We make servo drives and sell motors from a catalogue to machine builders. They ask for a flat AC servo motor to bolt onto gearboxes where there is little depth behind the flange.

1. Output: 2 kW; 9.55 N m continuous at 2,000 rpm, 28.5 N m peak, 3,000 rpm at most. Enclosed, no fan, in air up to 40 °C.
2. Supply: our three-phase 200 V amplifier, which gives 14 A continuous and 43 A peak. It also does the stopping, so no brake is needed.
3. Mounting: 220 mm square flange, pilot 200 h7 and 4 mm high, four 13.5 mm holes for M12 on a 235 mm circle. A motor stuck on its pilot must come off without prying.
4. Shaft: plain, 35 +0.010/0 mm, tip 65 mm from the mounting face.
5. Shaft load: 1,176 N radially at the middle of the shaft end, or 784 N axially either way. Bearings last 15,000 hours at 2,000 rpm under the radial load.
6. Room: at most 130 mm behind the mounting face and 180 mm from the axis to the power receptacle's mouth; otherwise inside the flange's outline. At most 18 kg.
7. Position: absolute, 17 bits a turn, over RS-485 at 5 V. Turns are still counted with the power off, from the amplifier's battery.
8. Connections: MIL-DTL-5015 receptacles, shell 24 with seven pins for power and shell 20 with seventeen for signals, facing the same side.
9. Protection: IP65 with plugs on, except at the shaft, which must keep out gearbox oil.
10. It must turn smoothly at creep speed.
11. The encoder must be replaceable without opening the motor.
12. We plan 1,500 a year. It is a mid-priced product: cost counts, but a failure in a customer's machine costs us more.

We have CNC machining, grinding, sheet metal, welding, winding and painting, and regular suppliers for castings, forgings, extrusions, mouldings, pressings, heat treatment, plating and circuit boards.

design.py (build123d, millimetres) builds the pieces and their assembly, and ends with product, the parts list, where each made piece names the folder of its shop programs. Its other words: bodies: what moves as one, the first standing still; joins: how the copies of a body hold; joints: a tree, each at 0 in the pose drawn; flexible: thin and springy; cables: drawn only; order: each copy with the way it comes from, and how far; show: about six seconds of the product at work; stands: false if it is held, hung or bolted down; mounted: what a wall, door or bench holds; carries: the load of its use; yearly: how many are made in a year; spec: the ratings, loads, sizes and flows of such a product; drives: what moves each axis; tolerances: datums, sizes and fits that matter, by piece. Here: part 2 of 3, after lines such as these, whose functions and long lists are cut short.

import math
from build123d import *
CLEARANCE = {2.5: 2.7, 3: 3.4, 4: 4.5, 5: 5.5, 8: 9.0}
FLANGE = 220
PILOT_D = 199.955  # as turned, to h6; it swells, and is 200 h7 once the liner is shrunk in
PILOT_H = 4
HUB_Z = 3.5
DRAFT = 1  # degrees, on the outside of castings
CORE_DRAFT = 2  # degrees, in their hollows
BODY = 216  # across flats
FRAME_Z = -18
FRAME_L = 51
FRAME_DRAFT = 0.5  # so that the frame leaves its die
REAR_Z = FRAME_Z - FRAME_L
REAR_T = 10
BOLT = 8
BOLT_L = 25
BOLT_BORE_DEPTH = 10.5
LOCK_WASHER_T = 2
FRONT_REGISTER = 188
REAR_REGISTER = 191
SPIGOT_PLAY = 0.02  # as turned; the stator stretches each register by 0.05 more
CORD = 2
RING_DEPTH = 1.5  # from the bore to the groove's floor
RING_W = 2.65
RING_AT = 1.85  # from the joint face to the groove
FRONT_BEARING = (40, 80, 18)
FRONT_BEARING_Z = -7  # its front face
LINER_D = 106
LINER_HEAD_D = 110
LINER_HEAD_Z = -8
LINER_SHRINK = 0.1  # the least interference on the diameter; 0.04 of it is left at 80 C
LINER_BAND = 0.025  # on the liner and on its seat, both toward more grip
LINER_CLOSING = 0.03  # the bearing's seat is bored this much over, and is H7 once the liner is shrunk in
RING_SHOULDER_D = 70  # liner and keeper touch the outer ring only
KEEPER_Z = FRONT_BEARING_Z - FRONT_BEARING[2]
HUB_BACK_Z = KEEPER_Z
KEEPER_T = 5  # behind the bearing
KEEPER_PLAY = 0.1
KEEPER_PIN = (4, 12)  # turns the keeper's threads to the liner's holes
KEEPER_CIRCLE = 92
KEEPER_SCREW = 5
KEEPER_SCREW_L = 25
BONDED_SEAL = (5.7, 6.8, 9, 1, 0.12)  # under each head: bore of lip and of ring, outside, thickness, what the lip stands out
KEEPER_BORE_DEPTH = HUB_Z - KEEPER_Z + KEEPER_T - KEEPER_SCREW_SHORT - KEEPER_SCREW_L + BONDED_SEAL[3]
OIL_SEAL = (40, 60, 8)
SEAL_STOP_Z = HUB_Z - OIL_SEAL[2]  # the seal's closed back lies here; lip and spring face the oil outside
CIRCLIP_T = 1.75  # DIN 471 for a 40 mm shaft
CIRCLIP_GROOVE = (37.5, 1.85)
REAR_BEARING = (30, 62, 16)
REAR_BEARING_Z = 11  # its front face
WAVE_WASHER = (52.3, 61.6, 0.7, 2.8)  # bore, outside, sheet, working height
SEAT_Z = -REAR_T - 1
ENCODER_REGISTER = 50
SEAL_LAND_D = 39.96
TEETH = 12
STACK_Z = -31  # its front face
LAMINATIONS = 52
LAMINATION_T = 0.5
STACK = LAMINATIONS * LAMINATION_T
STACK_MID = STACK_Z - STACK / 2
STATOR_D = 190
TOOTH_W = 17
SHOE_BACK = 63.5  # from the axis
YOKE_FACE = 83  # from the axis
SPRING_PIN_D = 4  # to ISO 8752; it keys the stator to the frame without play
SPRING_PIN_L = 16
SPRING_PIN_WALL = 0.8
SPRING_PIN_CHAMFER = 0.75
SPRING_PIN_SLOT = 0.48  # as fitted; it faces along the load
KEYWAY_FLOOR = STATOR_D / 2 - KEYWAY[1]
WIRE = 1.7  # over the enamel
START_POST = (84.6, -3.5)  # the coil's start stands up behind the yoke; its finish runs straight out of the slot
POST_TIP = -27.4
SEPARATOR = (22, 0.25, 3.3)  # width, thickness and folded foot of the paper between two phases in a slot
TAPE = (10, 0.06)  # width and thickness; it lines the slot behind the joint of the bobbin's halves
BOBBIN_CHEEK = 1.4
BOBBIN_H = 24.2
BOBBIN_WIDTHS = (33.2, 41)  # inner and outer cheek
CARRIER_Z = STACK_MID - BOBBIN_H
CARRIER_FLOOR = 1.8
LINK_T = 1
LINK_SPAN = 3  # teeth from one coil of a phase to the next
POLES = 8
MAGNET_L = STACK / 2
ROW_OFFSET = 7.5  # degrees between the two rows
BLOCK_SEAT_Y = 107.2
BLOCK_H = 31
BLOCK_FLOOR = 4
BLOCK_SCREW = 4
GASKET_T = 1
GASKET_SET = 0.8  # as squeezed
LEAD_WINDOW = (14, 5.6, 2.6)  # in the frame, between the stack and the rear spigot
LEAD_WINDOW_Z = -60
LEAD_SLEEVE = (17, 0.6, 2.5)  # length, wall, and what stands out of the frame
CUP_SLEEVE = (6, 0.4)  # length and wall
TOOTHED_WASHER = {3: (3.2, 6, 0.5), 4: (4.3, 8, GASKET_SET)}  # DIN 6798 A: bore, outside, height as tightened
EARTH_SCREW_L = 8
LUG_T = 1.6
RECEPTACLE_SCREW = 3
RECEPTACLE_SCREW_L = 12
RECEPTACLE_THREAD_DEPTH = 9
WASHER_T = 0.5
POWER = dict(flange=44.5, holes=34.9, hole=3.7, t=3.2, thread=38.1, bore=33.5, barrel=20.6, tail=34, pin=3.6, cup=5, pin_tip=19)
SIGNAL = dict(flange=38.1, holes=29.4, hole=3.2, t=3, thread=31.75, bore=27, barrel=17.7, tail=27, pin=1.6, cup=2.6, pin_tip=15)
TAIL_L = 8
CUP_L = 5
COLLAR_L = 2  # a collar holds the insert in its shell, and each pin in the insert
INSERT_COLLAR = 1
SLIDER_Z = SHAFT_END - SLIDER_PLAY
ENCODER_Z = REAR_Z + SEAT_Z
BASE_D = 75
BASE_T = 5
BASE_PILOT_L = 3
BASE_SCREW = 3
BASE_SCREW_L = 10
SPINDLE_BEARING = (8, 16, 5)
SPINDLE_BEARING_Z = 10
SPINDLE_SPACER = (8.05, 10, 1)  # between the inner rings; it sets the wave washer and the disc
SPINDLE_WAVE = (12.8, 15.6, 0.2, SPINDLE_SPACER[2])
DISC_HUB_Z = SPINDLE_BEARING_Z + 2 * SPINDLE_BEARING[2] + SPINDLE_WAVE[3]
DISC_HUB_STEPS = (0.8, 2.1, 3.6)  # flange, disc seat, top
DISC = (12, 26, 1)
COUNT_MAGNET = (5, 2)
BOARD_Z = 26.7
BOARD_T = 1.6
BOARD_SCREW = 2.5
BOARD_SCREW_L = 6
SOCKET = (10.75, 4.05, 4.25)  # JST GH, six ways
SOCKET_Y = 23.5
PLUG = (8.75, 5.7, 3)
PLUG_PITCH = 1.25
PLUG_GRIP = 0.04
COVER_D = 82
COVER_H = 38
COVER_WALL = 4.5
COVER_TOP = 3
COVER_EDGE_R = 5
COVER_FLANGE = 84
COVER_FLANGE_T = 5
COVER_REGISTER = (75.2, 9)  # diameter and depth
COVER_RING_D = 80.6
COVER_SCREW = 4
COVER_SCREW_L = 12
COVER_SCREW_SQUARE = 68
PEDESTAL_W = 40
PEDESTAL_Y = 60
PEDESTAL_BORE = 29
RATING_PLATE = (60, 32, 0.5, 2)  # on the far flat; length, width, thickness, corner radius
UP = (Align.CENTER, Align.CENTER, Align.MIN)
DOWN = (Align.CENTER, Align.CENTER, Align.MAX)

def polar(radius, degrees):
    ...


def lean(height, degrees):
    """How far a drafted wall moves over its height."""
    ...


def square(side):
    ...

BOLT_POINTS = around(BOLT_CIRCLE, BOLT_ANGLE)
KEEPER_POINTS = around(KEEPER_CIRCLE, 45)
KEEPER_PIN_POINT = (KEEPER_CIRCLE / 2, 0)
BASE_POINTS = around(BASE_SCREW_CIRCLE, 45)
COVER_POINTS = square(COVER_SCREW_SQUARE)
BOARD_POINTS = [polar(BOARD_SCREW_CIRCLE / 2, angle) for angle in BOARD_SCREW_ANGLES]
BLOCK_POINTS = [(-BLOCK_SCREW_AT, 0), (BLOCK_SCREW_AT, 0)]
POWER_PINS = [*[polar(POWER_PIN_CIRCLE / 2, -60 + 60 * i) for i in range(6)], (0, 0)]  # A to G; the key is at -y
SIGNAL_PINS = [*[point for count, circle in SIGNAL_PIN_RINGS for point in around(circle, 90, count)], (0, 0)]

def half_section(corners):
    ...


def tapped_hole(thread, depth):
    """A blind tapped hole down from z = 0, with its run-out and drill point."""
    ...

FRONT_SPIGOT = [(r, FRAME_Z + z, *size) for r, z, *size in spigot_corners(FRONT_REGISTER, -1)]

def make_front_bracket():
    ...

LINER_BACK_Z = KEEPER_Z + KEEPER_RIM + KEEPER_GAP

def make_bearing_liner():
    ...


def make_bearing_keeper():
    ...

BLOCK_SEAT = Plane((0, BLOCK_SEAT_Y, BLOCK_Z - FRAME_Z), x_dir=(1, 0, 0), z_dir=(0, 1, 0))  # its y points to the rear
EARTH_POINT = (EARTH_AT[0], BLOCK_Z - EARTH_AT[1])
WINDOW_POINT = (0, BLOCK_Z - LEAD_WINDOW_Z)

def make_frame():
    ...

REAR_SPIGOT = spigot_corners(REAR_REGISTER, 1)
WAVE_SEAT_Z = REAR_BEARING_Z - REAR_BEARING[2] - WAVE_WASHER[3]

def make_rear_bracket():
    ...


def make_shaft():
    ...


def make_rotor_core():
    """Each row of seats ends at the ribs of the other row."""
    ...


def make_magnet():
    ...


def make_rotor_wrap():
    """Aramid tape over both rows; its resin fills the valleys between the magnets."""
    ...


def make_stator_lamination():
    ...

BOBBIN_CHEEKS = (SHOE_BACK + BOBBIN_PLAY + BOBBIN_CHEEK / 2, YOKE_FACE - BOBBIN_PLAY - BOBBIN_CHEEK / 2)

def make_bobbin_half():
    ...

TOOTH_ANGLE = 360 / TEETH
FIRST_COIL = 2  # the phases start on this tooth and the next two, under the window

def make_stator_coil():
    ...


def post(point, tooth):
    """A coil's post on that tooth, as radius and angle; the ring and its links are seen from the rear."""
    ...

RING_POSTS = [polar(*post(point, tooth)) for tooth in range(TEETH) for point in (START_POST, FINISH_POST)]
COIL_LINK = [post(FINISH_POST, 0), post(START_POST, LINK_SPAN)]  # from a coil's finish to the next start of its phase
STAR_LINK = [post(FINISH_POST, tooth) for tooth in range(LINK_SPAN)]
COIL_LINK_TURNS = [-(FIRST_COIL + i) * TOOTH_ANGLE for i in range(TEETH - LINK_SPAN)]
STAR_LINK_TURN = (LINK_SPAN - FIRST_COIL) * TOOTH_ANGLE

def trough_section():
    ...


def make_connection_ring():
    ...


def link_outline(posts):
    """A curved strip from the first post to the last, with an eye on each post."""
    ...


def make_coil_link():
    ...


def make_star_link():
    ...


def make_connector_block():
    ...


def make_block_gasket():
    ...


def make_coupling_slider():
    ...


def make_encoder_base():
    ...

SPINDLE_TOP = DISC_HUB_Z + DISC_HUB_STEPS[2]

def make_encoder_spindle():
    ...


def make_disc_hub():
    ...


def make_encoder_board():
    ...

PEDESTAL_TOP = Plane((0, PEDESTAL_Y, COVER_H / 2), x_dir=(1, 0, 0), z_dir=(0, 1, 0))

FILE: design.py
def cover_outside(stock=0.0):
    """The encoder cover's flange, dome and pedestal, with stock on the faces that are milled."""
    with BuildPart(mode=Mode.PRIVATE) as outside:
        Cone(COVER_D / 2, COVER_D / 2 - lean(COVER_H, DRAFT), COVER_H, align=UP)
        fillet(outside.edges().sort_by(Axis.Z)[-1], COVER_EDGE_R)
        with BuildSketch(Plane.XY.offset(-stock)):
            RectangleRounded(COVER_FLANGE, COVER_FLANGE, (COVER_FLANGE - COVER_SCREW_SQUARE) / 2)
        extrude(amount=COVER_FLANGE_T + stock, taper=DRAFT)
        with BuildSketch(Plane.XY.offset(-stock)):
            Rectangle(PEDESTAL_W, PEDESTAL_Y + 2 * stock + 1, align=(Align.CENTER, Align.MIN))
        extrude(amount=COVER_H + stock, taper=DRAFT)
    return outside.part


def cover_room(stock=0.0):
    """The hollow under the cover's dome."""
    depth, r = COVER_H - COVER_TOP, COVER_D / 2 - COVER_WALL
    with BuildPart(mode=Mode.PRIVATE) as room:
        with Locations((0, 0, -stock)):
            Cone(r + lean(stock, CORE_DRAFT), r - lean(depth, CORE_DRAFT), depth + stock, align=UP)
        fillet(room.edges().sort_by(Axis.Z)[-1], COVER_EDGE_R - COVER_TOP)
    return room.part


def pedestal_room(beyond=0.0):
    """The drafted way from the receptacle into the dome."""
    length = PEDESTAL_Y - COVER_D / 4
    with BuildPart(mode=Mode.PRIVATE) as room:
        with Locations(PEDESTAL_TOP.offset(beyond)):
            Cone(PEDESTAL_BORE / 2 - lean(length, DRAFT), PEDESTAL_BORE / 2 + lean(beyond, DRAFT), length + beyond, align=DOWN)
    return room.part


def make_encoder_cover():
    with BuildPart() as cover:
        add(cover_outside())
        split(bisect_by=PEDESTAL_TOP, keep=Keep.BOTTOM)
        add([cover_room(), pedestal_room()], mode=Mode.SUBTRACT)
        Cylinder(COVER_REGISTER[0] / 2, COVER_REGISTER[1], align=UP, mode=Mode.SUBTRACT)
        Cylinder(COVER_RING_D / 2, RING_DEPTH, align=UP, mode=Mode.SUBTRACT)  # the O-ring's room
        with Locations(COVER_POINTS):
            Hole(CLEARANCE[COVER_SCREW] / 2)
        with Locations(PEDESTAL_TOP):
            with Locations(square(SIGNAL["holes"])):
                add(tapped_hole(RECEPTACLE_SCREW, RECEPTACLE_THREAD_DEPTH), mode=Mode.SUBTRACT)
    return cover.part


def make_rating_plate():
    length, width, thickness, radius = RATING_PLATE
    with BuildPart() as plate:
        with BuildSketch():
            RectangleRounded(length, width, radius)
        extrude(amount=thickness)
    return plate.part


# Bought parts


def make_ring(bore, outside, width):
    with BuildPart() as ring:
        Cylinder(outside / 2, width, align=UP)
        Hole(bore / 2)
    return ring.part


def make_inner_ring(bore, outside, width):
    r, room, edge = bore / 2, outside - bore, width / 25
    with BuildPart() as ring:
        revolve(half_section([(r, 0, edge), (r + 0.16 * room, 0), (r + 0.16 * room, width), (r, width, edge)]), Axis.Z)
        with Locations((0, 0, width / 2)):
            Torus((bore + outside) / 4, 0.15 * room + 0.02, mode=Mode.SUBTRACT)  # the raceway
    return ring.part


def make_outer_ring(bore, outside, width):
    """With its two seals and the balls between them."""
    r, room, edge = outside / 2, outside - bore, width / 25
    rim, lip = r - 0.14 * room, bore / 2 + 0.16 * room + 0.1
    lower = [(rim, 2.5 * edge), (lip, 2.5 * edge), (lip, edge), (rim, edge), (rim, 0), (r, 0, edge)]
    with BuildPart() as ring:
        revolve(half_section(lower + [(x, width - z, *size) for x, z, *size in reversed(lower)]), Axis.Z)
        with Locations((0, 0, width / 2)):
            Torus((bore + outside) / 4, 0.15 * room)  # the row of balls
    return ring.part


def make_oil_seal():
    """The air side lies on z = 0; the lip is drawn as it sits on the shaft."""
    r, h, w = SEAL_LAND_D / 2, (OIL_SEAL[1] - SEAL_LAND_D) / 2, OIL_SEAL[2]
    case = [(0.93, 0), (1, 0.1), (1, 0.9), (0.93, 1), (0.76, 1), (0.72, 0.95), (0.72, 0.28)]
    lip = [(0.3, 0.28), (0.25, 0.42), (0.3, 0.56), (0.3, 0.76), (0.36, 0.8), (0.36, 0.88), (0.3, 0.95), (0.23, 0.95), (0, 0.72), (0.2, 0.28), (0.22, 0)]
    with BuildPart() as seal:
        revolve(half_section([(r + a * h, b * w) for a, b in case] + [(r + a * w, b * w) for a, b in lip]), Axis.Z)
        with Locations((0, 0, 0.66 * w)):
            Torus(r + 0.34 * w, 0.07 * w)  # the garter spring
    return seal.part


def make_bonded_seal_lip():
    """The rubber inside a bonded seal's steel ring, before it is squeezed."""
    bore, web, _, t, proud = BONDED_SEAL
    r, w = bore / 2, (web - bore) / 2
    lower = [(r, 0.3 * t), (r + w / 4, -proud), (r + w / 2, -proud), (r + w, 0)]
    with BuildPart() as lip:
        revolve(half_section(lower + [(x, t - z) for x, z in reversed(lower)]), Axis.Z)
    return lip.part


def make_o_ring(bore):
    with BuildPart() as ring:
        Torus((bore + CORD) / 2, CORD / 2)
    return ring.part


def make_wave_washer(bore, outside, sheet, height):
    wave = (height - sheet) / 2
    rims = [Edge.make_spline([(*polar(d / 2, a), wave + wave * math.cos(math.radians(3 * a))) for a in range(0, 360, 10)], periodic=True) for d in (bore, outside)]
    with BuildPart() as washer:
        extrude(Face.make_surface_from_curves(*rims), amount=sheet, dir=(0, 0, 1))
    return washer.part


def make_circlip():
    inner, lug, back, gap, lug_w, hole = CIRCLIP_GROOVE[0] / 2, 6, 4.4, 5.6, 5, 2.5
    across = (gap + lug_w) / 2
    with BuildPart() as clip:
        with BuildSketch():
            with Locations((0, 0.2 * back)):
                Circle(inner + 0.8 * back)
            with Locations((-across, -0.6 * inner), (across, -0.6 * inner)):
                Rectangle(lug_w, inner + lug, align=(Align.CENTER, Align.MAX))
            Circle(inner + lug, mode=Mode.INTERSECT)
            Circle(inner, mode=Mode.SUBTRACT)
            Rectangle(gap, inner + 2 * lug, align=(Align.CENTER, Align.MAX), mode=Mode.SUBTRACT)
            with Locations([(x, -inner - lug / 2) for x in (-across, across)]):
                Circle(hole / 2, mode=Mode.SUBTRACT)
        extrude(amount=CIRCLIP_T)
    return clip.part


def make_slot_tape():
    """As it is stuck along one side of a tooth, with a flap behind each cheek of the bobbin."""
    (width, t), side, (inner, outer) = TAPE, TOOTH_W / 2, [w / 2 for w in BOBBIN_WIDTHS]
    on_iron = [(SHOE_BACK, inner), (SHOE_BACK, side), (YOKE_FACE, side), (YOKE_FACE, outer)]
    free = [(YOKE_FACE - t, outer), (YOKE_FACE - t, side + t), (SHOE_BACK + t, side + t), (SHOE_BACK + t, inner)]
    with BuildPart() as tape:
        with BuildSketch():
            Polygon(on_iron + free, align=None)
        extrude(amount=width / 2, both=True)
    return tape.part


def make_phase_separator():
    """As it stands in a slot along +x, with its foot stuck on the outer cheek of the bobbin."""
    (width, t, foot), half = SEPARATOR, TOOTH_ANGLE / 2
    root = (BOBBIN_CHEEKS[1] - BOBBIN_CHEEK / 2) / math.cos(math.radians(half))
    with BuildPart() as paper:
        with BuildSketch():
            with Locations((root - lean(t, half), 0)):
                Rectangle(width - foot, t, align=(Align.MAX, Align.CENTER))
            with Locations((root, 0)):
                Rectangle(t, foot, rotation=half, align=(Align.MAX, Align.MIN))
        extrude(amount=BOBBIN_H - 0.2, both=True)
    return paper.part


def make_potting():
    """It fills the ring's trough over links and posts."""
    with BuildPart() as resin:
        revolve(half_section(trough_section()), Axis.Z)
        links = [Rot(0, 0, turn) * link_outline(COIL_LINK) for turn in COIL_LINK_TURNS] + [Rot(0, 0, STAR_LINK_TURN) * link_outline(STAR_LINK)]
        with BuildSketch(Plane.XY.offset(CARRIER_FLOOR)):
            add(links)
        extrude(amount=LINK_T, mode=Mode.SUBTRACT)
        with Locations(RING_POSTS):
            Cylinder(WIRE / 2, -POST_TIP - BOBBIN_H, align=UP, mode=Mode.SUBTRACT)
    return resin.part


def make_lead_sleeve():
    """As it lies, pressed flat, in the frame's window."""
    (length, wall, _), (wide, high, radius) = LEAD_SLEEVE, LEAD_WINDOW
    with BuildPart() as sleeve:
        with BuildSketch():
            RectangleRounded(wide, high, radius)
            RectangleRounded(wide - 2 * wall, high - 2 * wall, radius - wall, mode=Mode.SUBTRACT)
        extrude(amount=-length)
    return sleeve.part


def make_toothed_washer(bore, outside, height):
    with BuildPart() as washer:
        with BuildSketch():
            Circle(outside / 2)
            Circle(bore / 2, mode=Mode.SUBTRACT)
            with PolarLocations(outside / 2, 12):
                Rectangle((outside - bore) / 2, 0.3, rotation=20, mode=Mode.SUBTRACT)
        extrude(amount=height)
    return washer.part


def make_lock_washer():
    bore, outside = 8.5, 12.7
    with BuildPart() as washer:
        Cylinder(outside / 2, LOCK_WASHER_T, align=UP)
        Hole(bore / 2)
        with Locations(Location((outside / 2, 0, LOCK_WASHER_T / 2), (30, 0, 0))):
            Box(outside / 2, 0.3, 4 * LOCK_WASHER_T, mode=Mode.SUBTRACT)
    return washer.part


def shank(d, length):
    return [(0, -length), (0.39 * d, -length), (d / 2, 0.11 * d - length), (d / 2, 0)]


def make_cap_screw(d, length):
    head, key = {3: (5.5, 2.5), 4: (7, 3), 5: (8.5, 4), 8: (13, 6)}[d]  # ISO 4762
    with BuildPart() as screw:
        revolve(half_section([*shank(d, length), (head / 2, 0), (head / 2, d, d / 10), (0, d)]), Axis.Z)
        with BuildSketch(Plane.XY.offset(d)):
            RegularPolygon(key / 2, 6, major_radius=False)
        extrude(amount=-0.55 * d, mode=Mode.SUBTRACT)
    return screw.part


def make_pan_screw(d, length):
    head, height = {2.5: (5, 2.1), 3: (5.6, 2.4), 4: (8, 3.1)}[d]  # ISO 7045
    with BuildPart() as screw:
        revolve(half_section([*shank(d, length), (head / 2, 0), (head / 2, height), (0, height)]), Axis.Z)
        fillet(screw.edges().sort_by(Axis.Z)[-1], 0.55 * height)
        with BuildSketch(Plane.XZ.offset(-d / 10), Plane.YZ.offset(-d / 10)):
            Polygon((-d / 2, height), (-d / 8, height / 4), (d / 8, height / 4), (d / 2, height), align=None)
        extrude(amount=d / 5, mode=Mode.SUBTRACT)
    return screw.part


def make_spring_pin():
    with BuildPart() as pin:
        with Locations((0, 0, -SPRING_PIN_L / 2)):
            Cylinder(SPRING_PIN_D / 2, SPRING_PIN_L)
            chamfer(pin.edges().filter_by(GeomType.CIRCLE), SPRING_PIN_CHAMFER, 0.5 * SPRING_PIN_WALL)
            Cylinder(SPRING_PIN_D / 2 - SPRING_PIN_WALL, SPRING_PIN_L, mode=Mode.SUBTRACT)
        with Locations((0, -SPRING_PIN_D / 2, -SPRING_PIN_L / 2)):
            Box(SPRING_PIN_SLOT, SPRING_PIN_D, SPRING_PIN_L, mode=Mode.SUBTRACT)
    return pin.part


def make_dowel(d, length):
    with BuildPart() as dowel:
        Cylinder(d / 2, length, align=UP)
        chamfer(dowel.edges().filter_by(GeomType.CIRCLE), d / 10)
    return dowel.part


LUG_L = 14  # from the screw to the mouth of the barrel
LUG_BARREL = (2.6, 4.2, 7)


def make_earth_lug():
    palm, (bore, tube, barrel) = 8, LUG_BARREL
    with BuildPart() as lug:
        with BuildSketch():
            Circle(palm / 2)
            Rectangle(LUG_L - barrel + 1, tube - 1, align=(Align.MIN, Align.CENTER))
            Circle(4.3 / 2, mode=Mode.SUBTRACT)
        extrude(amount=LUG_T)
        with BuildSketch(Plane.YZ.offset(LUG_L)):
            with Locations((0, tube / 2 + 0.1)):
                Circle(tube / 2)
        extrude(amount=-barrel)
        with BuildSketch(Plane.YZ.offset(LUG_L)):
            with Locations((0, tube / 2 + 0.1)):
                Circle(bore / 2)
        extrude(amount=1 - barrel, mode=Mode.SUBTRACT)
    return lug.part


def receptacle_flange(size):
    with BuildSketch() as sketch:
        RectangleRounded(size["flange"], size["flange"], (size["flange"] - size["holes"]) / 2)
        with Locations(square(size["holes"])):
            Circle(size["hole"] / 2, mode=Mode.SUBTRACT)
    return sketch.sketch


def make_receptacle_shell(size):
    """The flange's underside lies on z = 0, the mouth points to +z, and the key stands at -y."""
    top, seat = size["t"] + size["barrel"], size["bore"] / 2 - 2
    with BuildPart() as shell:
        extrude(receptacle_flange(size), size["t"])
        Cylinder(size["thread"] / 2, top, align=UP)
        chamfer(shell.edges().sort_by(Axis.Z)[-1], 0.8)
        Cylinder(size["tail"] / 2, TAIL_L, align=DOWN)
        with Locations((0, 0, top)):
            CounterBoreHole(seat, size["bore"] / 2, size["barrel"])
        with Locations((0, 0, -TAIL_L / 2)):
            Cylinder(seat + INSERT_COLLAR, COLLAR_L, mode=Mode.SUBTRACT)
        with Locations((0, -size["bore"] / 2, size["t"])):
            Cylinder(1.2, size["barrel"] - 2, align=UP)
    return shell.part


def make_receptacle_insert(size, pins):
    seat = size["bore"] / 2 - 2
    with BuildPart() as insert:
        with BuildSketch(Plane.XY.offset(-TAIL_L)):
            Circle(seat)
        extrude(amount=TAIL_L + size["t"])
        with Locations((0, 0, -TAIL_L / 2)):
            Cylinder(seat + INSERT_COLLAR, COLLAR_L)
            with Locations(pins):
                Hole(size["pin"] / 2)
                Cylinder(size["cup"] / 2, COLLAR_L, mode=Mode.SUBTRACT)
    return insert.part


def make_receptacle_pin(size):
    pin, cup, end = size["pin"] / 2, size["cup"] / 2, -TAIL_L - CUP_L
    corners = [(0, end + CUP_L - 1), (0.7 * cup, end + CUP_L - 1), (0.7 * cup, end), (cup, end), (cup, -TAIL_L), (pin, -TAIL_L), (pin, size["pin_tip"]), (0, size["pin_tip"])]
    with BuildPart() as contact:
        revolve(half_section(corners), Axis.Z)
        fillet(contact.edges().sort_by(Axis.Z)[-1], 0.9 * pin)
        with Locations((0, 0, -TAIL_L / 2)):
            Cylinder(cup, COLLAR_L)
    return contact.part


def make_receptacle_gasket(size):
    with BuildPart() as gasket:
        extrude(receptacle_flange(size), GASKET_T)
        Hole(size["tail"] / 2 + 0.3)
    return gasket.part


def make_board_socket():
    with BuildPart() as socket:
        Box(*SOCKET, align=UP)
        with Locations((0, 1, SOCKET[2] / 2)):
            Box(PLUG[0] - PLUG_GRIP, SOCKET[1], PLUG[2] - PLUG_GRIP, mode=Mode.SUBTRACT)
    return socket.part


PLUG_WAYS = [(i - 2.5) * PLUG_PITCH for i in range(6)]


def make_lead_plug():
    with BuildPart() as plug:
        Box(*PLUG, align=(Align.CENTER, Align.MIN, Align.CENTER))
        with Locations([Location((x, PLUG[1], 0), (-90, 0, 0)) for x in PLUG_WAYS]):
            Hole(0.5, 2)
    return plug.part


# Places
AXIS_HEIGHT = FLANGE / 2
MOTOR = Location(Plane((0, 0, AXIS_HEIGHT), x_dir=(0, 0, 1), z_dir=(1, 0, 0)))
BACKWARD = Rot(0, 180, 0)
FRAME = MOTOR * Pos(0, 0, FRAME_Z)
REAR = MOTOR * Pos(0, 0, REAR_Z)
ENCODER = MOTOR * Pos(0, 0, ENCODER_Z) * BACKWARD
ON_SEAT = FRAME * Location(BLOCK_SEAT)
ON_BLOCK = ON_SEAT * Pos(0, 0, GASKET_SET + BLOCK_H)
ON_PEDESTAL = ENCODER * Location(PEDESTAL_TOP)
ON_BOARD = ENCODER * Pos(0, 0, BOARD_Z + BOARD_T)
GASKET = Pos(0, 0, (GASKET_SET - GASKET_T) / 2)
POWER_RECEPTACLE = ON_BLOCK * Pos(0, 0, GASKET_SET)
SIGNAL_RECEPTACLE = ON_PEDESTAL * Pos(0, 0, GASKET_SET)
EARTH_LUG = ON_SEAT * Pos(*EARTH_POINT, 0) * Rot(0, 0, 90)
LEAD_PLUG = ON_BOARD * Pos(0, SOCKET_Y + 1 - SOCKET[1] / 2, SOCKET[2] / 2)
TOOTH_PLACES = [MOTOR * Pos(0, 0, STACK_MID) * Rot(0, 0, 360 * i / TEETH) for i in range(TEETH)]
MAGNET_PLACES = [MOTOR * Pos(0, 0, STACK_Z - row * MAGNET_L) * Rot(0, 0, 360 * i / POLES + row * ROW_OFFSET) for row in range(2) for i in range(POLES)]
BOLT_SEATS = [MOTOR * Pos(x, y, -BOLT_BORE_DEPTH) for x, y in BOLT_POINTS] + [REAR * Pos(x, y, -REAR_T) * BACKWARD for x, y in BOLT_POINTS]
KEEPER_SEATS = [MOTOR * Pos(x, y, HUB_Z - KEEPER_BORE_DEPTH) for x, y in KEEPER_POINTS]
POWER_SEATS, SIGNAL_SEATS = [[place * Pos(x, y, size["t"]) for x, y in square(size["holes"])] for place, size in ((POWER_RECEPTACLE, POWER), (SIGNAL_RECEPTACLE, SIGNAL))]
WASHER_SEATS = [seat * Pos(0, 0, TOOTHED_WASHER[RECEPTACLE_SCREW][2]) for seat in POWER_SEATS] + SIGNAL_SEATS
SPINDLE_BEARINGS = [ENCODER * Pos(0, 0, SPINDLE_BEARING_Z + i * (SPINDLE_BEARING[2] + SPINDLE_WAVE[3])) for i in range(2)]
RING_MID = RING_AT + RING_W / 2
FAR_FLAT = FRAME * Pos(0, -BODY / 2, 0) * Rot(90 + FRAME_DRAFT, 0, 0) * Pos(0, -FRAME_L / 2, 0)
KEEPER = MOTOR * Pos(0, 0, KEEPER_Z - KEEPER_T)
CARRIER = MOTOR * Pos(0, 0, CARRIER_Z) * Rot(180, 0, 0)
ON_CARRIER = CARRIER * Pos(0, 0, CARRIER_FLOOR)

if __name__ == "__main__":
    lamination, bobbin_half, coil, magnet = make_stator_lamination(), make_bobbin_half(), make_stator_coil(), make_magnet()
    body_screw, lock_washer = make_cap_screw(BOLT, BOLT_L), make_lock_washer()
    keeper_screw, base_screw = make_cap_screw(KEEPER_SCREW, KEEPER_SCREW_L), make_cap_screw(BASE_SCREW, BASE_SCREW_L)
    housing_screw, board_screw = make_cap_screw(COVER_SCREW, COVER_SCREW_L), make_pan_screw(BOARD_SCREW, BOARD_SCREW_L)
    receptacle_screw, washer = make_pan_screw(RECEPTACLE_SCREW, RECEPTACLE_SCREW_L), make_ring(3.2, 7, WASHER_T)
    seal_ring, seal_lip, slot_tape = make_ring(*BONDED_SEAL[1:4]), make_bonded_seal_lip(), make_slot_tape()
    power_pin, signal_pin = make_receptacle_pin(POWER), make_receptacle_pin(SIGNAL)
    spindle_inner, spindle_outer = make_inner_ring(*SPINDLE_BEARING), make_outer_ring(*SPINDLE_BEARING)
    coil_link, separator = make_coil_link(), make_phase_separator()
    block_washer, shell_washer = make_toothed_washer(*TOOTHED_WASHER[BLOCK_SCREW]), make_toothed_washer(*TOOTHED_WASHER[RECEPTACLE_SCREW])
    cup_sleeve = make_ring(POWER["cup"], POWER["cup"] + 2 * CUP_SLEEVE[1], CUP_SLEEVE[0])
    assembly = Compound(children=[
        MOTOR * make_front_bracket(),  # Front bracket-1
        MOTOR * make_bearing_liner(),  # Bearing liner-1
        KEEPER * make_bearing_keeper(),  # Bearing keeper-1
        KEEPER * Pos(*KEEPER_PIN_POINT, 0) * make_dowel(*KEEPER_PIN),  # Keeper pin-1
        *[seat * seal_ring for seat in KEEPER_SEATS],  # Bonded seal ring
        *[seat * seal_lip for seat in KEEPER_SEATS],  # Bonded seal lip
        *[seat * Pos(0, 0, BONDED_SEAL[3]) * keeper_screw for seat in KEEPER_SEATS],  # Keeper screw, thread lock
        MOTOR * Pos(0, 0, SEAL_STOP_Z) * make_oil_seal(),  # Oil seal-1
        MOTOR * Pos(0, 0, KEEPER_Z) * make_inner_ring(*FRONT_BEARING),  # Front bearing inner ring-1
        MOTOR * Pos(0, 0, KEEPER_Z) * make_outer_ring(*FRONT_BEARING),  # Front bearing outer ring-1
        MOTOR * Pos(0, 0, FRONT_BEARING_Z) * make_circlip(),  # Circlip-1
        MOTOR * make_shaft(),  # Shaft-1
        MOTOR * Pos(0, 0, STACK_Z) * make_rotor_core(),  # Rotor core-1
        *[place * magnet for place in MAGNET_PLACES],  # Rotor magnet
        MOTOR * Pos(0, 0, STACK_Z) * make_rotor_wrap(),  # Rotor wrap-1
        FRAME * make_frame(),  # Frame-1
        FRAME * Pos(0, 0, -RING_MID) * make_o_ring(FRONT_REGISTER - 2 * RING_DEPTH),  # Front O-ring-1
        *[tooth * Pos(0, 0, i * LAMINATION_T - STACK / 2) * lamination for tooth in TOOTH_PLACES for i in range(LAMINATIONS)],  # Stator lamination
        *[tooth * Rot(turn, 0, 0) * slot_tape for tooth in TOOTH_PLACES for turn in (0, 180)],  # Slot tape
        *[tooth * Rot(turn, 0, 0) * bobbin_half for tooth in TOOTH_PLACES for turn in (0, 180)],  # Bobbin half
        *[tooth * coil for tooth in TOOTH_PLACES],  # Stator coil
        *[tooth * Rot(0, 0, -TOOTH_ANGLE / 2) * separator for tooth in TOOTH_PLACES],  # Phase separator
        CARRIER * make_connection_ring(),  # Connection ring-1
        *[ON_CARRIER * Rot(0, 0, turn) * coil_link for turn in COIL_LINK_TURNS],  # Coil link
        ON_CARRIER * Rot(0, 0, STAR_LINK_TURN) * make_star_link(),  # Star link-1
        CARRIER * make_potting(),  # Potting resin-1
        ON_SEAT * Pos(0, 0, KEYWAY_FLOOR + SPRING_PIN_L - BLOCK_SEAT_Y) * Rot(0, 0, 90) * make_spring_pin(),  # Stator spring pin-1
        ON_SEAT * Pos(*WINDOW_POINT, LEAD_SLEEVE[2]) * make_lead_sleeve(),  # Lead sleeve-1
        REAR * make_rear_bracket(),  # Rear bracket-1
        REAR * Pos(0, 0, RING_MID) * make_o_ring(REAR_REGISTER - 2 * RING_DEPTH),  # Rear O-ring-1
        REAR * Pos(0, 0, REAR_BEARING_Z - REAR_BEARING[2]) * make_inner_ring(*REAR_BEARING),  # Rear bearing inner ring-1
        REAR * Pos(0, 0, REAR_BEARING_Z - REAR_BEARING[2]) * make_outer_ring(*REAR_BEARING),  # Rear bearing outer ring-1
        REAR * Pos(0, 0, WAVE_SEAT_Z) * make_wave_washer(*WAVE_WASHER),  # Wave washer-1
        *[seat * lock_washer for seat in BOLT_SEATS],  # Lock washer
        *[seat * Pos(0, 0, LOCK_WASHER_T) * body_screw for seat in BOLT_SEATS],  # Body screw
        EARTH_LUG * make_earth_lug(),  # Earth lug-1
        EARTH_LUG * Pos(0, 0, LUG_T) * make_pan_screw(BLOCK_SCREW, EARTH_SCREW_L),  # Earth screw, thread lock-1
        ON_SEAT * GASKET * make_block_gasket(),  # Block gasket-1
        *[ON_SEAT * Pos(x, y, 0) * block_washer for x, y in BLOCK_POINTS],  # Block earthing washer
        ON_SEAT * Pos(0, 0, GASKET_SET) * make_connector_block(),  # Connector block-1
        *[ON_SEAT * Pos(x, y, GASKET_SET + BLOCK_FLOOR) * housing_screw for x, y in BLOCK_POINTS],  # Housing screw, thread lock
        ON_BLOCK * GASKET * make_receptacle_gasket(POWER),  # Power receptacle gasket-1
        POWER_RECEPTACLE * make_receptacle_shell(POWER),  # Power receptacle shell-1
        POWER_RECEPTACLE * make_receptacle_insert(POWER, POWER_PINS),  # Power receptacle insert-1
        *[POWER_RECEPTACLE * Pos(x, y, 0) * power_pin for x, y in POWER_PINS],  # Power receptacle pin
        *[POWER_RECEPTACLE * Pos(x, y, -TAIL_L - CUP_SLEEVE[0]) * cup_sleeve for x, y in POWER_PINS[:3]],  # Cup sleeve
        *[seat * shell_washer for seat in POWER_SEATS],  # Shell earthing washer
        MOTOR * Pos(0, 0, SLIDER_Z) * BACKWARD * make_coupling_slider(),  # Coupling slider-1
        ENCODER * make_encoder_base(),  # Encoder base-1
        *[ENCODER * Pos(x, y, BASE_T) * base_screw for x, y in BASE_POINTS],  # Base screw, thread lock
        ENCODER * make_encoder_spindle(),  # Encoder spindle-1
        *[place * spindle_inner for place in SPINDLE_BEARINGS],  # Spindle bearing inner ring
        *[place * spindle_outer for place in SPINDLE_BEARINGS],  # Spindle bearing outer ring
        SPINDLE_BEARINGS[0] * Pos(0, 0, SPINDLE_BEARING[2]) * make_ring(*SPINDLE_SPACER),  # Spindle spacer-1
        SPINDLE_BEARINGS[0] * Pos(0, 0, SPINDLE_BEARING[2]) * make_wave_washer(*SPINDLE_WAVE),  # Spindle wave washer-1
        ENCODER * Pos(0, 0, DISC_HUB_Z) * make_disc_hub(),  # Disc hub-1
        ENCODER * Pos(0, 0, DISC_HUB_Z + DISC_HUB_STEPS[1]) * make_ring(*DISC),  # Code disc-1
        ENCODER * Pos(0, 0, SPINDLE_TOP - COUNT_MAGNET[1]) * Cylinder(COUNT_MAGNET[0] / 2, COUNT_MAGNET[1], align=UP),  # Turn counter magnet-1
        ENCODER * Pos(0, 0, BOARD_Z) * make_encoder_board(),  # Encoder board-1
        *[ON_BOARD * Pos(x, y, 0) * board_screw for x, y in BOARD_POINTS],  # Board screw, thread lock
        ON_BOARD * Pos(0, SOCKET_Y, 0) * make_board_socket(),  # Board socket-1
        LEAD_PLUG * make_lead_plug(),  # Lead plug-1
        ENCODER * Pos(0, 0, RING_DEPTH / 2) * make_o_ring(BASE_D),  # Cover O-ring-1
        ENCODER * make_encoder_cover(),  # Encoder cover-1
        *[ENCODER * Pos(x, y, COVER_FLANGE_T) * housing_screw for x, y in COVER_POINTS],  # Housing screw, thread lock
        ON_PEDESTAL * GASKET * make_receptacle_gasket(SIGNAL),  # Encoder receptacle gasket-1
        SIGNAL_RECEPTACLE * make_receptacle_shell(SIGNAL),  # Encoder receptacle shell-1
        SIGNAL_RECEPTACLE * make_receptacle_insert(SIGNAL, SIGNAL_PINS),  # Encoder receptacle insert-1
        *[SIGNAL_RECEPTACLE * Pos(x, y, 0) * signal_pin for x, y in SIGNAL_PINS],  # Encoder receptacle pin
        *[seat * washer for seat in WASHER_SEATS],  # Receptacle washer
        *[seat * Pos(0, 0, WASHER_T) * receptacle_screw for seat in WASHER_SEATS],  # Receptacle screw, thread lock
        FAR_FLAT * make_rating_plate(),  # Rating plate-1
    ])


def copies(name, last, first=1):
    return [f"{name}-{i}" for i in range(first, last + 1)]


def spot(place, x=0.0, y=0.0, z=0.0):
    """A point of a place's own frame, in the product's."""
    return [round(v, 2) for v in (place * Pos(x, y, z)).position]


def way(place, x=0.0, y=0.0, z=0.0):
    """A direction of a place's own frame, in the product's."""
    return [round(v, 3) for v in ((place * Pos(x, y, z)).position - place.position).normalized()]


def cable(d, finish, *stations):
    """stations: (place, point, direction), each in its place's own frame."""
    return {"d": d, "finish": finish, "through": [["frame", spot(place, *point), way(place, *heading)] for place, point, heading in stations]}


def ring_station(radius, degrees, z, outward=0.0, along=1.0, axial=0.0, place=MOTOR):
    """A cable's station on a circle about the z of a place."""
    return place * Rot(0, 0, degrees), (radius, 0, z), (outward, along, axial)


CUP_END = -TAIL_L - CUP_L
LEAD_D, SIGNAL_D = 2.4, 0.9  # 2.5 mm2 and 0.14 mm2 in thin-walled ETFE
LEAD_PITCH = 2.8
EARTH_LOOP, SIGNAL_LOOP = (16, 22.5), (32.4, 19.5)  # radius and height of the spare turns
PHASE_FINISHES = ("red plastic", "white plastic", "blue plastic")
# For U, V and W: place and heading in the bay, two stations round the block (radius, angle, height), and the way into the cup
THROUGH_BLOCK = [
    (((-5.8, 14, 7), (-1, -1.4, 1)), (13.4, 158, 11), (16.3, 225, 9.7), 70),
    (((-3.5, 16, 8.2), (-1.1, -0.3, 1)), (16.4, 180, 12.6), (16.4, 257, 13.6), 100),
    (((-1, 16.2, 9.7), (-1, 0.1, 1)), (16.4, 165, 15.5), (16, 327, 9.5), 177),
]


def phase_lead(phase):
    """From the start of the phase's first coil straight out through the window, and round the block to a pin's cup,
    so that the receptacle can be lifted out and unsoldered."""
    side, (post_r, post_angle) = phase - 1, post(START_POST, FIRST_COIL + 2 - phase)
    x, (in_bay, *loop, into_cup) = side * LEAD_PITCH, THROUGH_BLOCK[phase]
    if side:
        inside = [
            ring_station(post_r + 0.5, -post_angle, LEAD_WINDOW_Z - 1.5, 0.4, side, 0.2),
            ring_station(post_r + 4.5, 90 - side * 13, LEAD_WINDOW_Z, 0.1, side),
        ]
    else:
        inside = [ring_station(post_r + 0.5, -post_angle, LEAD_WINDOW_Z - 1, 1, 1.5)]
    return cable(
        LEAD_D, PHASE_FINISHES[phase],
        *inside,
        (MOTOR, (x, STATOR_D / 2 + 5, LEAD_WINDOW_Z), (0, 1, 0)),
        (ON_SEAT, (x, WINDOW_POINT[1], -1), (0, 0, 1)),
        (ON_SEAT, *in_bay),
        *[ring_station(*station, place=ON_SEAT) for station in loop],
        (POWER_RECEPTACLE, (*POWER_PINS[phase], CUP_END), (*polar(1, into_cup), 1)),
    )


def earth_lead():
    """From the lug once round the block, over the phase leads, to pin D."""
    radius, height = EARTH_LOOP
    return cable(
        LEAD_D, "green plastic",
        (EARTH_LUG, (LUG_L - 1, 0, LUG_BARREL[1] / 2 + 0.1), (1, 0, 0)),
        (ON_SEAT, (-4.3, 11, 8.3), (-0.2, 0.4, 1)),
        ring_station(radius - 2, 160, height, 0.1, 1, 0.2, ON_SEAT),
        *[ring_station(radius, degrees, height, place=ON_SEAT) for degrees in (215, 270, 340)],
        ring_station(radius + 0.4, 34, height - 7, 0, 1, -0.1, ON_SEAT),
        (POWER_RECEPTACLE, (*POWER_PINS[3], CUP_END), (-0.7, -0.7, 1)),
    )

def signal_lead(x, pin, colour):
    """From a way of the plug once round the encoder's base, so that the cover can be laid aside, to a pin's cup."""
    radius, height = SIGNAL_LOOP
    return cable(
        SIGNAL_D, f"{colour} plastic",
        (LEAD_PLUG, (x, PLUG[1], 0), (0, 1, 0)),
        (ENCODER, (x, radius - 0.3, BOARD_Z - 0.2), (0, 0, -1)),
        *[ring_station(radius, degrees, height + x, along=-1, place=ENCODER) for degrees in range(77, -242, -53)],
        (SIGNAL_RECEPTACLE, (*SIGNAL_PINS[pin], CUP_END), (0, 0, 1)),
    )


SIGNAL_WIRES = [(2, "green"), (12, "orange"), (3, "blue"), (13, "yellow"), (4, "black"), (5, "red")]  # pin and colour: shield, battery, data pair, ground, 5 V

PAINT = "#30353a paint"
GENERAL = "ISO 2768-mK"
FRONT_BEARING_MID, REAR_BEARING_MID = FRONT_BEARING_Z - FRONT_BEARING[2] / 2, REAR_BEARING_Z - REAR_BEARING[2] / 2
POWER_UNIT = "circular power receptacle MS3102A 24-10P, 7 pins, 500 V 46 A"
SIGNAL_UNIT = "circular signal receptacle MS3102A 20-29P, 17 pins, 500 V 13 A"
# The seals of both main bearings don't rub: rubbing ones would overheat the shaft, and with it slider and oil seal
FRONT_UNIT = "deep groove ball bearing 6208-2RZ C3, sealed without contact, 40 x 80 x 18, 32.5 kN"
REAR_UNIT = "deep groove ball bearing 6206-2RZ C3, sealed without contact, 30 x 62 x 16, 20.3 kN"
SPINDLE_UNIT = "deep groove ball bearing 688-ZZ C3, 8 x 16 x 5"
SEAL_UNIT = "bonded seal M5, 5.7 x 9 x 1, nitrile"
FROM_FRONT, FROM_REAR, FROM_SIDE = way(MOTOR, z=1), way(MOTOR, z=-1), way(MOTOR, y=1)
STACKS = [copies("Stator lamination", (i + 1) * LAMINATIONS, i * LAMINATIONS + 1) for i in range(TEETH)]
MAGNETS = copies("Rotor magnet", 2 * POLES)
COILS, COIL_LINKS = copies("Stator coil", TEETH), copies("Coil link", TEETH - LINK_SPAN)


def put(names, side=None, travel=None, **more):
    step = {"put": [names] if isinstance(names, str) else names}
    return step | ({"from": side, "travel": travel} if side else {}) | more


def fit(d, z, size, position=None):
    """The band of a round seat, about its size as drawn, and the zone of its axis."""
    return {"at": [0, 0, z], "d": d, "size": size} | ({"position": position} if position else {})


def level(x, y, z, band=0.05):
    """The band of a plane face, plus or minus."""
    return {"at": [x, y, z], "place": band}


def spigot_fits(register, z, way):
    return [fit(register - SPIGOT_PLAY, z + way * RING_AT / 2, "js6", 0.04), fit(register - 2 * RING_DEPTH, z + way * RING_MID, "h9")]


def tooth_steps(i):
    return {"group": f"tooth {i + 1}", "steps": [
        put(STACKS[i][0]),
        *[put(name, FROM_FRONT, 2) for name in STACKS[i][1:]],
        *[put(f"Slot tape-{2 * i + 1 + side}", way(TOOTH_PLACES[i], y=1 - 2 * side), 20) for side in range(2)],
        put(f"Bobbin half-{2 * i + 1}", FROM_FRONT, 20),
        put(f"Bobbin half-{2 * i + 2}", FROM_REAR, 20),
        put(f"Stator coil-{i + 1}", in_place="wound"),
    ]}


product = {
    "name": "Flat AC servo motor, 220 mm flange, 2 kW",
    "yearly": 1500,
    "pieces": {
        "Front bracket": {"folder": "front_bracket", "material": "aluminium A356", "finish": PAINT},  # pilot and mounting face are masked and stay bright
        "Frame": {"folder": "frame", "material": "aluminium A356", "finish": PAINT},
        "Rear bracket": {"folder": "rear_bracket", "material": "cast iron", "finish": PAINT},
        "Connector block": {"folder": "connector_block", "material": "aluminium A356", "finish": PAINT},
        "Encoder cover": {"folder": "encoder_cover", "material": "aluminium A356", "finish": PAINT},
        "Bearing liner": {"folder": "bearing_liner", "material": "structural steel S355", "finish": "bright steel"},
        "Bearing keeper": {"folder": "bearing_keeper", "material": "structural steel S355", "finish": "zinc steel"},
        "Shaft": {"folder": "shaft", "material": "steel C45", "finish": "bright steel"},
        "Rotor core": {"folder": "rotor_core", "material": "steel C45", "finish": "bright steel"},
        "Stator lamination": {"folder": "stator_lamination", "material": "electrical steel M400-50A", "finish": "steel"},
        "Bobbin half": {"folder": "bobbin_half", "material": "PBT-GF30 V0", "finish": "#e6dcbe plastic"},
        "Stator coil": {"folder": "stator_coil", "material": "copper", "finish": "copper"},  # enamelled wire, class F, varnished in the stator
        "Connection ring": {"folder": "connection_ring", "material": "PBT-GF30 V0", "finish": "#e6dcbe plastic"},
        "Coil link": {"folder": "coil_link", "material": "copper", "finish": "copper"},
        "Star link": {"folder": "star_link", "material": "copper", "finish": "copper"},
        "Block gasket": {"folder": "block_gasket", "material": "rubber NBR", "finish": "black rubber"},
        "Coupling slider": {"folder": "coupling_slider", "material": "acetal (POM)", "finish": "black plastic"},
        "Encoder base": {"folder": "encoder_base", "material": "aluminium 6061-T6", "finish": "aluminium"},
        "Encoder spindle": {"folder": "encoder_spindle", "material": "stainless steel 303", "finish": "stainless steel"},
        "Disc hub": {"folder": "disc_hub", "material": "stainless steel 303", "finish": "stainless steel"},
        "Encoder board": {"folder": "encoder_board", "material": "FR4", "finish": "green plastic"},
        "Rating plate": {"folder": "rating_plate", "material": "aluminium 5052-H32", "finish": "aluminium"},
        "Rotor magnet": {"bought": "sintered NdFeB arc magnet N38SH, 40.2 x 13 x 5, nickel plated", "material": "neodymium", "finish": "nickel", "grams": 16},  # north and south out in turn, magnetised on the rotor
        "Rotor wrap": {"bought": "aramid fabric tape in epoxy, class F", "material": "aramid fabric", "finish": "#d8c878 plastic", "grams": 20},
        "Slot tape": {"bought": "polyimide adhesive tape 10 x 0.06, class H", "material": "polyimide", "finish": "#c8781e plastic", "grams": 0.03},
        "Phase separator": {"bought": "aramid insulating paper 22 x 0.25, class H", "material": "aramid paper", "finish": "#efe6c8 plastic", "grams": 0.24},
        "Potting resin": {"bought": "thixotropic potting epoxy, class F, V0", "material": "epoxy", "finish": "black plastic", "grams": 23},
        "Lead sleeve": {"bought": "silicone-coated glass sleeve 10 x 0.6, class H", "material": "silicone", "finish": "white rubber", "grams": 0.5},
        "Cup sleeve": {"bought": "heat-shrink sleeve 6.4 / 3.2, 135 C", "material": "polyolefin", "finish": "black plastic", "grams": 0.05},
        "Front bearing inner ring": {"bought": FRONT_UNIT, "material": "bearing steel 100Cr6", "finish": "bright steel", "grams": 115},
        "Front bearing outer ring": {"bought": FRONT_UNIT, "material": "bearing steel 100Cr6", "finish": "bright steel", "grams": 255},
        "Rear bearing inner ring": {"bought": REAR_UNIT, "material": "bearing steel 100Cr6", "finish": "bright steel", "grams": 60},
        "Rear bearing outer ring": {"bought": REAR_UNIT, "material": "bearing steel 100Cr6", "finish": "bright steel", "grams": 140},
        "Spindle bearing inner ring": {"bought": SPINDLE_UNIT, "material": "bearing steel 100Cr6", "finish": "bright steel", "grams": 1.2},
        "Spindle bearing outer ring": {"bought": SPINDLE_UNIT, "material": "bearing steel 100Cr6", "finish": "bright steel", "grams": 2.8},
        "Spindle spacer": {"bought": "precision shim for a bearing's inner ring, 8 x 10 x 1", "material": "steel", "finish": "bright steel", "grams": 0.2},
        "Oil seal": {"bought": "rotary shaft seal 40 x 60 x 8, type A, nbr", "material": "rubber NBR", "finish": "black rubber", "grams": 27},
        "Front O-ring": {"bought": "ORING 185x2", "material": "rubber NBR"},
        "Rear O-ring": {"bought": "ORING 188x2", "material": "rubber NBR"},
        "Cover O-ring": {"bought": "ORING 75x2", "material": "rubber NBR"},
        "Circlip": {"bought": "shaft circlip DIN 471 40 x 1.75, groove 37.5 x 1.85", "material": "spring steel", "finish": "blackened spring steel", "grams": 6, "flexible": True},
        "Wave washer": {"bought": "wave spring washer for bearing 6206, 61.6 x 52.3 x 0.7, 120 N", "material": "spring steel", "finish": "bright steel", "grams": 4.6},
        "Spindle wave washer": {"bought": "wave spring washer for a 16 mm bearing seat, 15.6 x 12.8 x 0.2, 20 N", "material": "spring steel", "finish": "bright steel", "grams": 0.1},
        "Body screw": {"bought": "ISO4762 M8x25", "finish": PAINT},
        "Lock washer": {"bought": "spring lock washer M8, DIN 7980, square section, 8.5 x 12.7 x 2", "material": "zinc steel", "finish": PAINT, "grams": 1},
        "Keeper screw, thread lock": {"bought": "ISO4762 M5x25", "finish": "blackened steel"},
        "Bonded seal ring": {"bought": SEAL_UNIT, "material": "zinc steel", "finish": "zinc steel", "grams": 0.21},
        "Bonded seal lip": {"bought": SEAL_UNIT, "material": "rubber NBR", "finish": "black rubber", "grams": 0.02},
        "Housing screw, thread lock": {"bought": "ISO4762 M4x12"},
        "Base screw, thread lock": {"bought": "ISO4762 M3x10"},
        "Board screw, thread lock": {"bought": "ISO7045 M2.5x6"},
        "Earth screw, thread lock": {"bought": "ISO7045 M4x8"},
        "Stator spring pin": {"bought": "slotted spring pin ISO 8752 4 x 16, heavy duty, 11.24 kN", "material": "spring steel", "finish": "oiled spring steel", "grams": 0.93},
        "Keeper pin": {"bought": "ISO2338 4x12"},
        "Block earthing washer": {"bought": "serrated lock washer DIN 6798 A 4.3", "material": "spring steel", "finish": "zinc steel", "grams": 0.14},
        "Shell earthing washer": {"bought": "serrated lock washer DIN 6798 A 3.2", "material": "spring steel", "finish": "zinc steel", "grams": 0.06},
        "Receptacle screw, thread lock": {"bought": "ISO7045 M3x12", "finish": PAINT},
        "Receptacle washer": {"bought": "ISO7089 M3", "finish": PAINT},
        "Earth lug": {"bought": "bare ring terminal 2.5 mm2, M4", "material": "copper, tinned", "finish": "tin", "grams": 1.2},
        "Power receptacle shell": {"bought": POWER_UNIT, "material": "aluminium", "finish": "#2b2c2a paint", "grams": 35},
        "Power receptacle insert": {"bought": POWER_UNIT, "material": "bakelite", "finish": "black plastic", "grams": 12},
        "Power receptacle pin": {"bought": POWER_UNIT, "material": "brass", "finish": "gold", "grams": 3},
        "Power receptacle gasket": {"bought": "neoprene flange gasket for MIL-DTL-5015 shell 24, 1 thick", "material": "rubber CR", "finish": "black rubber", "grams": 1.3},
        "Encoder receptacle shell": {"bought": SIGNAL_UNIT, "material": "aluminium", "finish": "#2b2c2a paint", "grams": 24},
        "Encoder receptacle insert": {"bought": SIGNAL_UNIT, "material": "bakelite", "finish": "black plastic", "grams": 7},
        "Encoder receptacle pin": {"bought": SIGNAL_UNIT, "material": "brass", "finish": "gold", "grams": 0.5},
        "Encoder receptacle gasket": {"bought": "neoprene flange gasket for MIL-DTL-5015 shell 20, 1 thick", "material": "rubber CR", "finish": "black rubber", "grams": 1},
        "Code disc": {"bought": "reflective glass code disc 26 x 12 x 1, absolute, 17 bit", "material": "glass", "finish": "chrome", "grams": 1},
        "Turn counter magnet": {"bought": "NdFeB disc magnet N35SH, 5 x 2, magnetised across its diameter", "material": "neodymium", "finish": "nickel", "grams": 0.3},
        "Board socket": {"bought": "board socket JST GH, 6 ways, side entry", "material": "PA6", "finish": "white plastic", "grams": 0.3},
        "Lead plug": {"bought": "crimp plug JST GH, 6 ways, keyed", "material": "PA6", "finish": "white plastic", "grams": 0.2},
    },
    "bodies": {
        "frame": [],
        "rotor": [
            "Shaft-1", "Rotor core-1", *MAGNETS, "Rotor wrap-1", "Front bearing inner ring-1", "Rear bearing inner ring-1", "Circlip-1",
            "Coupling slider-1", "Encoder spindle-1", *copies("Spindle bearing inner ring", 2), "Spindle spacer-1", "Disc hub-1", "Code disc-1", "Turn counter magnet-1",
        ],
    },
    "joins": [
        *[["Frame-1", stack[LAMINATIONS // 2], "glue"] for stack in STACKS],
        ["Stator spring pin-1", "Frame-1", "press"],
        ["Keeper pin-1", "Bearing keeper-1", "press"],
        ["Bearing liner-1", "Front bracket-1", "press"],  # shrunk in
        ["Oil seal-1", "Bearing liner-1", "press"],  # its rubber case is sold over size, and drawn as fitted
        ["Rotor core-1", "Shaft-1", "press"],  # shrunk on
        ["Front bearing inner ring-1", "Shaft-1", "press"],
        ["Rear bearing inner ring-1", "Shaft-1", "press"],
        *[[name, "Rotor core-1", "glue"] for name in MAGNETS],
        *[["Rotor wrap-1", name, "glue"] for name in MAGNETS],
        *[[name, "Encoder spindle-1", "press"] for name in copies("Spindle bearing inner ring", 2)],
        *[[name, "Encoder base-1", "glue"] for name in copies("Spindle bearing outer ring", 2)],  # retaining compound; the wave washer sets the preload while it cures
        ["Disc hub-1", "Encoder spindle-1", "glue"],
        ["Code disc-1", "Disc hub-1", "glue"],
        ["Turn counter magnet-1", "Encoder spindle-1", "glue"],
        ["Board socket-1", "Encoder board-1", "solder"],
        ["Lead plug-1", "Board socket-1", "press"],  # pushed in; the latch that holds it isn't drawn
        ["Rating plate-1", "Frame-1", "glue"],
        *[[f"Slot tape-{i + 1}", STACKS[i // 2][LAMINATIONS // 2], "glue"] for i in range(2 * TEETH)],
        *[[f"Stator coil-{i // 2 + 1}", f"Bobbin half-{i + 1}", "linked"] for i in range(2 * TEETH)],
        *[[f"Phase separator-{i + 1}", f"Bobbin half-{2 * i + 1}", "glue"] for i in range(TEETH)],
        *[[link, COILS[(FIRST_COIL + i + step) % TEETH], "solder"] for i, link in enumerate(COIL_LINKS) for step in (0, LINK_SPAN)],
        *[["Star link-1", COILS[FIRST_COIL - 1 - i], "solder"] for i in range(LINK_SPAN)],
        *[["Potting resin-1", name, "glue"] for name in ("Connection ring-1", "Star link-1", *COIL_LINKS)],
        ["Lead sleeve-1", "Frame-1", "glue"],
        *[[f"Cup sleeve-{i}", f"Power receptacle pin-{i}", "press"] for i in (1, 2, 3)],  # shrunk on
        # Laser welds: down the two grooves in each stack's back, and on the seams between the stacks
        *[[a, b, "weld"] for stack in STACKS for a, b in zip(stack, stack[1:])],
        *[[STACKS[i - 1][LAMINATIONS // 2], STACKS[i][LAMINATIONS // 2], "weld"] for i in range(TEETH)],  # each seam runs the whole length, and is listed once
    ],
    "joints": [{"name": "shaft", "type": "hinge", "on": "frame", "moves": "rotor", "at": spot(MOTOR), "axis": FROM_FRONT}],
    # 152 turns a phase, with magnets at 100 C, the rows' offset, saturation and 5 % of end leakage, give 10.3 N m at 14 A
    # and 29 N m at 43 A; 18000 degrees a second are 3000 rpm, where the cold motor makes 155 V between its lines
    "drives": [{"joint": "shaft", "by": ["Stator coil-1", "Rotor magnet-1"], "rated": 9.55, "peak": 28.5, "speed": 18000, "brake": False}],
    # Rails, all from the amplifier, which is outside and also holds the stop circuit:
    #   U, V, W: 200 V, 14 A (43 A at peak), power pins A, B, C -> phase leads -> four coils and three links in series each -> star link
    #   earth: power pin D -> green lead -> lug on the frame's bare seat -> serrated washers -> the block's bare foot
    #          -> four screws -> serrated washers -> the receptacle's shell; screw heads are painted after assembly
    #   5 V, 0.15 A and ground; battery 3.6 V, about 0.1 mA; the RS-485 pair; shield: encoder receptacle -> six leads -> plug on the encoder board
    "cables": [
        *[phase_lead(phase) for phase in range(3)],
        earth_lead(),
        *[signal_lead(x, *wire) for x, wire in zip(PLUG_WAYS, SIGNAL_WIRES)],
    ],
    "order": [
        put("Front bracket-1"),
        put("Bearing liner-1", FROM_FRONT, 35),
        put("Front O-ring-1", FROM_REAR, 15),
        {"group": "rotor", "steps": [
            put("Shaft-1"),
            put("Rotor core-1", FROM_REAR, 55),
            put(MAGNETS[:POLES], FROM_FRONT, 20),
            put(MAGNETS[POLES:], FROM_REAR, 20),
            put("Rotor wrap-1", in_place="wound"),
            {"group": "keeper", "steps": [put("Bearing keeper-1"), put("Keeper pin-1", FROM_FRONT, 12)]},
            put("@keeper", FROM_FRONT, 100),
            put(["Front bearing inner ring-1", "Front bearing outer ring-1"], FROM_FRONT, 100),
            put("Circlip-1", FROM_FRONT, 80),
            put(["Rear bearing inner ring-1", "Rear bearing outer ring-1"], FROM_REAR, 30),
        ]},  # then it is magnetised, and balanced in two planes
        put("@rotor", FROM_REAR, 100),
        *[put([f"Bonded seal ring-{i}", f"Bonded seal lip-{i}"], FROM_FRONT, 15) for i in range(1, 5)],
        put(copies("Keeper screw, thread lock", 4), FROM_FRONT, 40),
        {"group": "wound frame", "steps": [
            {"group": "stator", "steps": [
                *[step for i in range(TEETH) for step in (tooth_steps(i), put(f"@tooth {i + 1}", FROM_REAR if i else None, 60))],
                put(copies("Phase separator", TEETH), FROM_REAR, 60),
                put("Connection ring-1", FROM_REAR, 15),
                put([*COIL_LINKS, "Star link-1"], FROM_REAR, 8),
                put("Potting resin-1", in_place="poured"),
            ]},  # then the phase leads are soldered on and sleeved, and all is tested and varnished
            put("@stator"),
            put("Frame-1", FROM_FRONT, 60),
            put("Stator spring pin-1", FROM_SIDE, 20),
            put("Lead sleeve-1", FROM_SIDE, 20),
        ]},
        put("@wound frame", FROM_REAR, 70),
        put(copies("Lock washer", 4), FROM_FRONT, 20),
        put(copies("Body screw", 4), FROM_FRONT, 40),
        put("Earth lug-1", FROM_SIDE, 10),
        put("Earth screw, thread lock-1", FROM_SIDE, 15),
        put("Block gasket-1", FROM_SIDE, 10),
        put(copies("Block earthing washer", 2), FROM_SIDE, 10),
        put("Connector block-1", FROM_SIDE, 15),
        put(copies("Housing screw, thread lock", 2), FROM_SIDE, 45),
        put("Power receptacle gasket-1", FROM_SIDE, 10),
        {"group": "power receptacle", "steps": [  # the leads are soldered to it over the open block
            put(["Power receptacle shell-1", "Power receptacle insert-1", *copies("Power receptacle pin", len(POWER_PINS))]),
            put(copies("Cup sleeve", 3), way(MOTOR, y=-1), 10),
        ]},
        put("@power receptacle", FROM_SIDE, 20),
        put(copies("Shell earthing washer", 4), FROM_SIDE, 25),
        put(copies("Receptacle washer", 4), FROM_SIDE, 25),
        put(copies("Receptacle screw, thread lock", 4), FROM_SIDE, 35),
        {"group": "rear end", "steps": [
            put("Rear bracket-1"),
            put("Rear O-ring-1", FROM_FRONT, 15),
            put("Wave washer-1", FROM_FRONT, 25),
        ]},
        put("@rear end", FROM_REAR, 35),
        put(copies("Lock washer", 8, 5), FROM_REAR, 10),
        put(copies("Body screw", 8, 5), FROM_REAR, 30),
        put("Oil seal-1", FROM_FRONT, 75),
        put("Coupling slider-1", FROM_REAR, 12),
        {"group": "encoder", "steps": [
            put("Encoder base-1"),
            put(["Spindle bearing inner ring-1", "Spindle bearing outer ring-1"], FROM_REAR, 20),
            put("Encoder spindle-1", FROM_FRONT, 30),
            put("Spindle spacer-1", FROM_REAR, 15),
            put("Spindle wave washer-1", FROM_REAR, 15),
            put(["Spindle bearing inner ring-2", "Spindle bearing outer ring-2"], FROM_REAR, 15),
            put("Disc hub-1", FROM_REAR, 10),
            put("Code disc-1", FROM_REAR, 10),
            put("Turn counter magnet-1", FROM_REAR, 10),
            {"group": "board", "steps": [put("Encoder board-1"), put("Board socket-1", FROM_REAR, 10)]},
            put("@board", FROM_REAR, 10),
            put(copies("Board screw, thread lock", 3), FROM_REAR, 12),
        ]},
        put("@encoder", FROM_REAR, 15),
        put(copies("Base screw, thread lock", 4), FROM_REAR, 40),
        {"group": "cover", "steps": [
            put("Encoder cover-1"),
            put("Encoder receptacle gasket-1", FROM_SIDE, 10),
            put(["Encoder receptacle shell-1", "Encoder receptacle insert-1", *copies("Encoder receptacle pin", len(SIGNAL_PINS))], FROM_SIDE, 20),
            put(copies("Receptacle washer", 8, 5), FROM_SIDE, 25),
            put(copies("Receptacle screw, thread lock", 8, 5), FROM_SIDE, 35),
        ]},
        put("Cover O-ring-1", FROM_REAR, 35),
        put("Lead plug-1", FROM_SIDE, 8),
        put("@cover", FROM_REAR, 40),
        put(copies("Housing screw, thread lock", 6, 3), FROM_REAR, 45),
        put("Rating plate-1", way(MOTOR, y=-1), 10),
    ],
    "show": [
        {"move": {"shaft": 90}, "seconds": 1},
        {"move": {"shaft": 360}, "seconds": 1},
        {"move": {"shaft": 0}, "seconds": 1},
        {"move": {"shaft": 1440}, "seconds": 3, "steady": True},
    ],
    "tolerances": {
        "Front bracket": {"general": GENERAL, "datums": [[0, FRONT_REGISTER / 2 + 5, FRAME_Z], [0, FRONT_SPIGOT[0][0], FRAME_Z - RING_AT / 2]], "features": [
            *spigot_fits(FRONT_REGISTER, FRAME_Z, -1),
            fit(PILOT_D, PILOT_H / 2, "h6", 0.04),
            fit(LINER_D, FRONT_BEARING_MID, [-LINER_BAND, 0], 0.04),
            level(0, LINER_HEAD_D / 2 - 0.5, LINER_HEAD_Z),
            level(0, LINER_D / 2 + 3, HUB_BACK_Z),
        ]},
        "Bearing liner": {"general": GENERAL, "datums": [[0, LINER_HEAD_D / 2 - 1, LINER_HEAD_Z], [0, (LINER_D + LINER_SHRINK) / 2, FRONT_BEARING_MID]], "features": [
            fit(LINER_D + LINER_SHRINK, FRONT_BEARING_MID, [0, LINER_BAND]),
            fit(FRONT_BEARING[1] + LINER_CLOSING, FRONT_BEARING_MID, "H6", 0.025),
            fit(OIL_SEAL[1], 0, "H8", 0.08),
            level(0, RING_SHOULDER_D / 2 + 2, FRONT_BEARING_Z),
            level(0, KEEPER_CIRCLE / 2, LINER_BACK_Z, 0.1),
        ]},
        "Bearing keeper": {"general": GENERAL, "features": [fit(FRONT_BEARING[1] + KEEPER_PLAY, KEEPER_T + 1, "H9")]},
        "Frame": {"general": GENERAL, "datums": [[0, FRONT_REGISTER / 2 + 5, 0], [0, -STATOR_D / 2, -FRAME_L / 2]], "features": [
            fit(STATOR_D, -FRAME_L / 2, [-0.046, 0]),
            fit(FRONT_REGISTER, -RING_MID, "H7", 0.03),
            fit(REAR_REGISTER, RING_MID - FRAME_L, "H7", 0.03),
            level(0, REAR_REGISTER / 2 + 5, -FRAME_L),
        ]},
        "Rear bracket": {"general": GENERAL, "datums": [[0, REAR_REGISTER / 2 + 5, 0], [0, REAR_SPIGOT[0][0], RING_AT / 2]], "features": [
            *spigot_fits(REAR_REGISTER, 0, 1),
            fit(REAR_BEARING[1], REAR_BEARING_MID, "H7", 0.03),
            fit(ENCODER_REGISTER, SEAT_Z + BASE_PILOT_L / 2, "H7", 0.03),
            level(0, ENCODER_REGISTER / 2 + 3, WAVE_SEAT_Z),
            level(0, BASE_D / 2, SEAT_Z),
        ]},
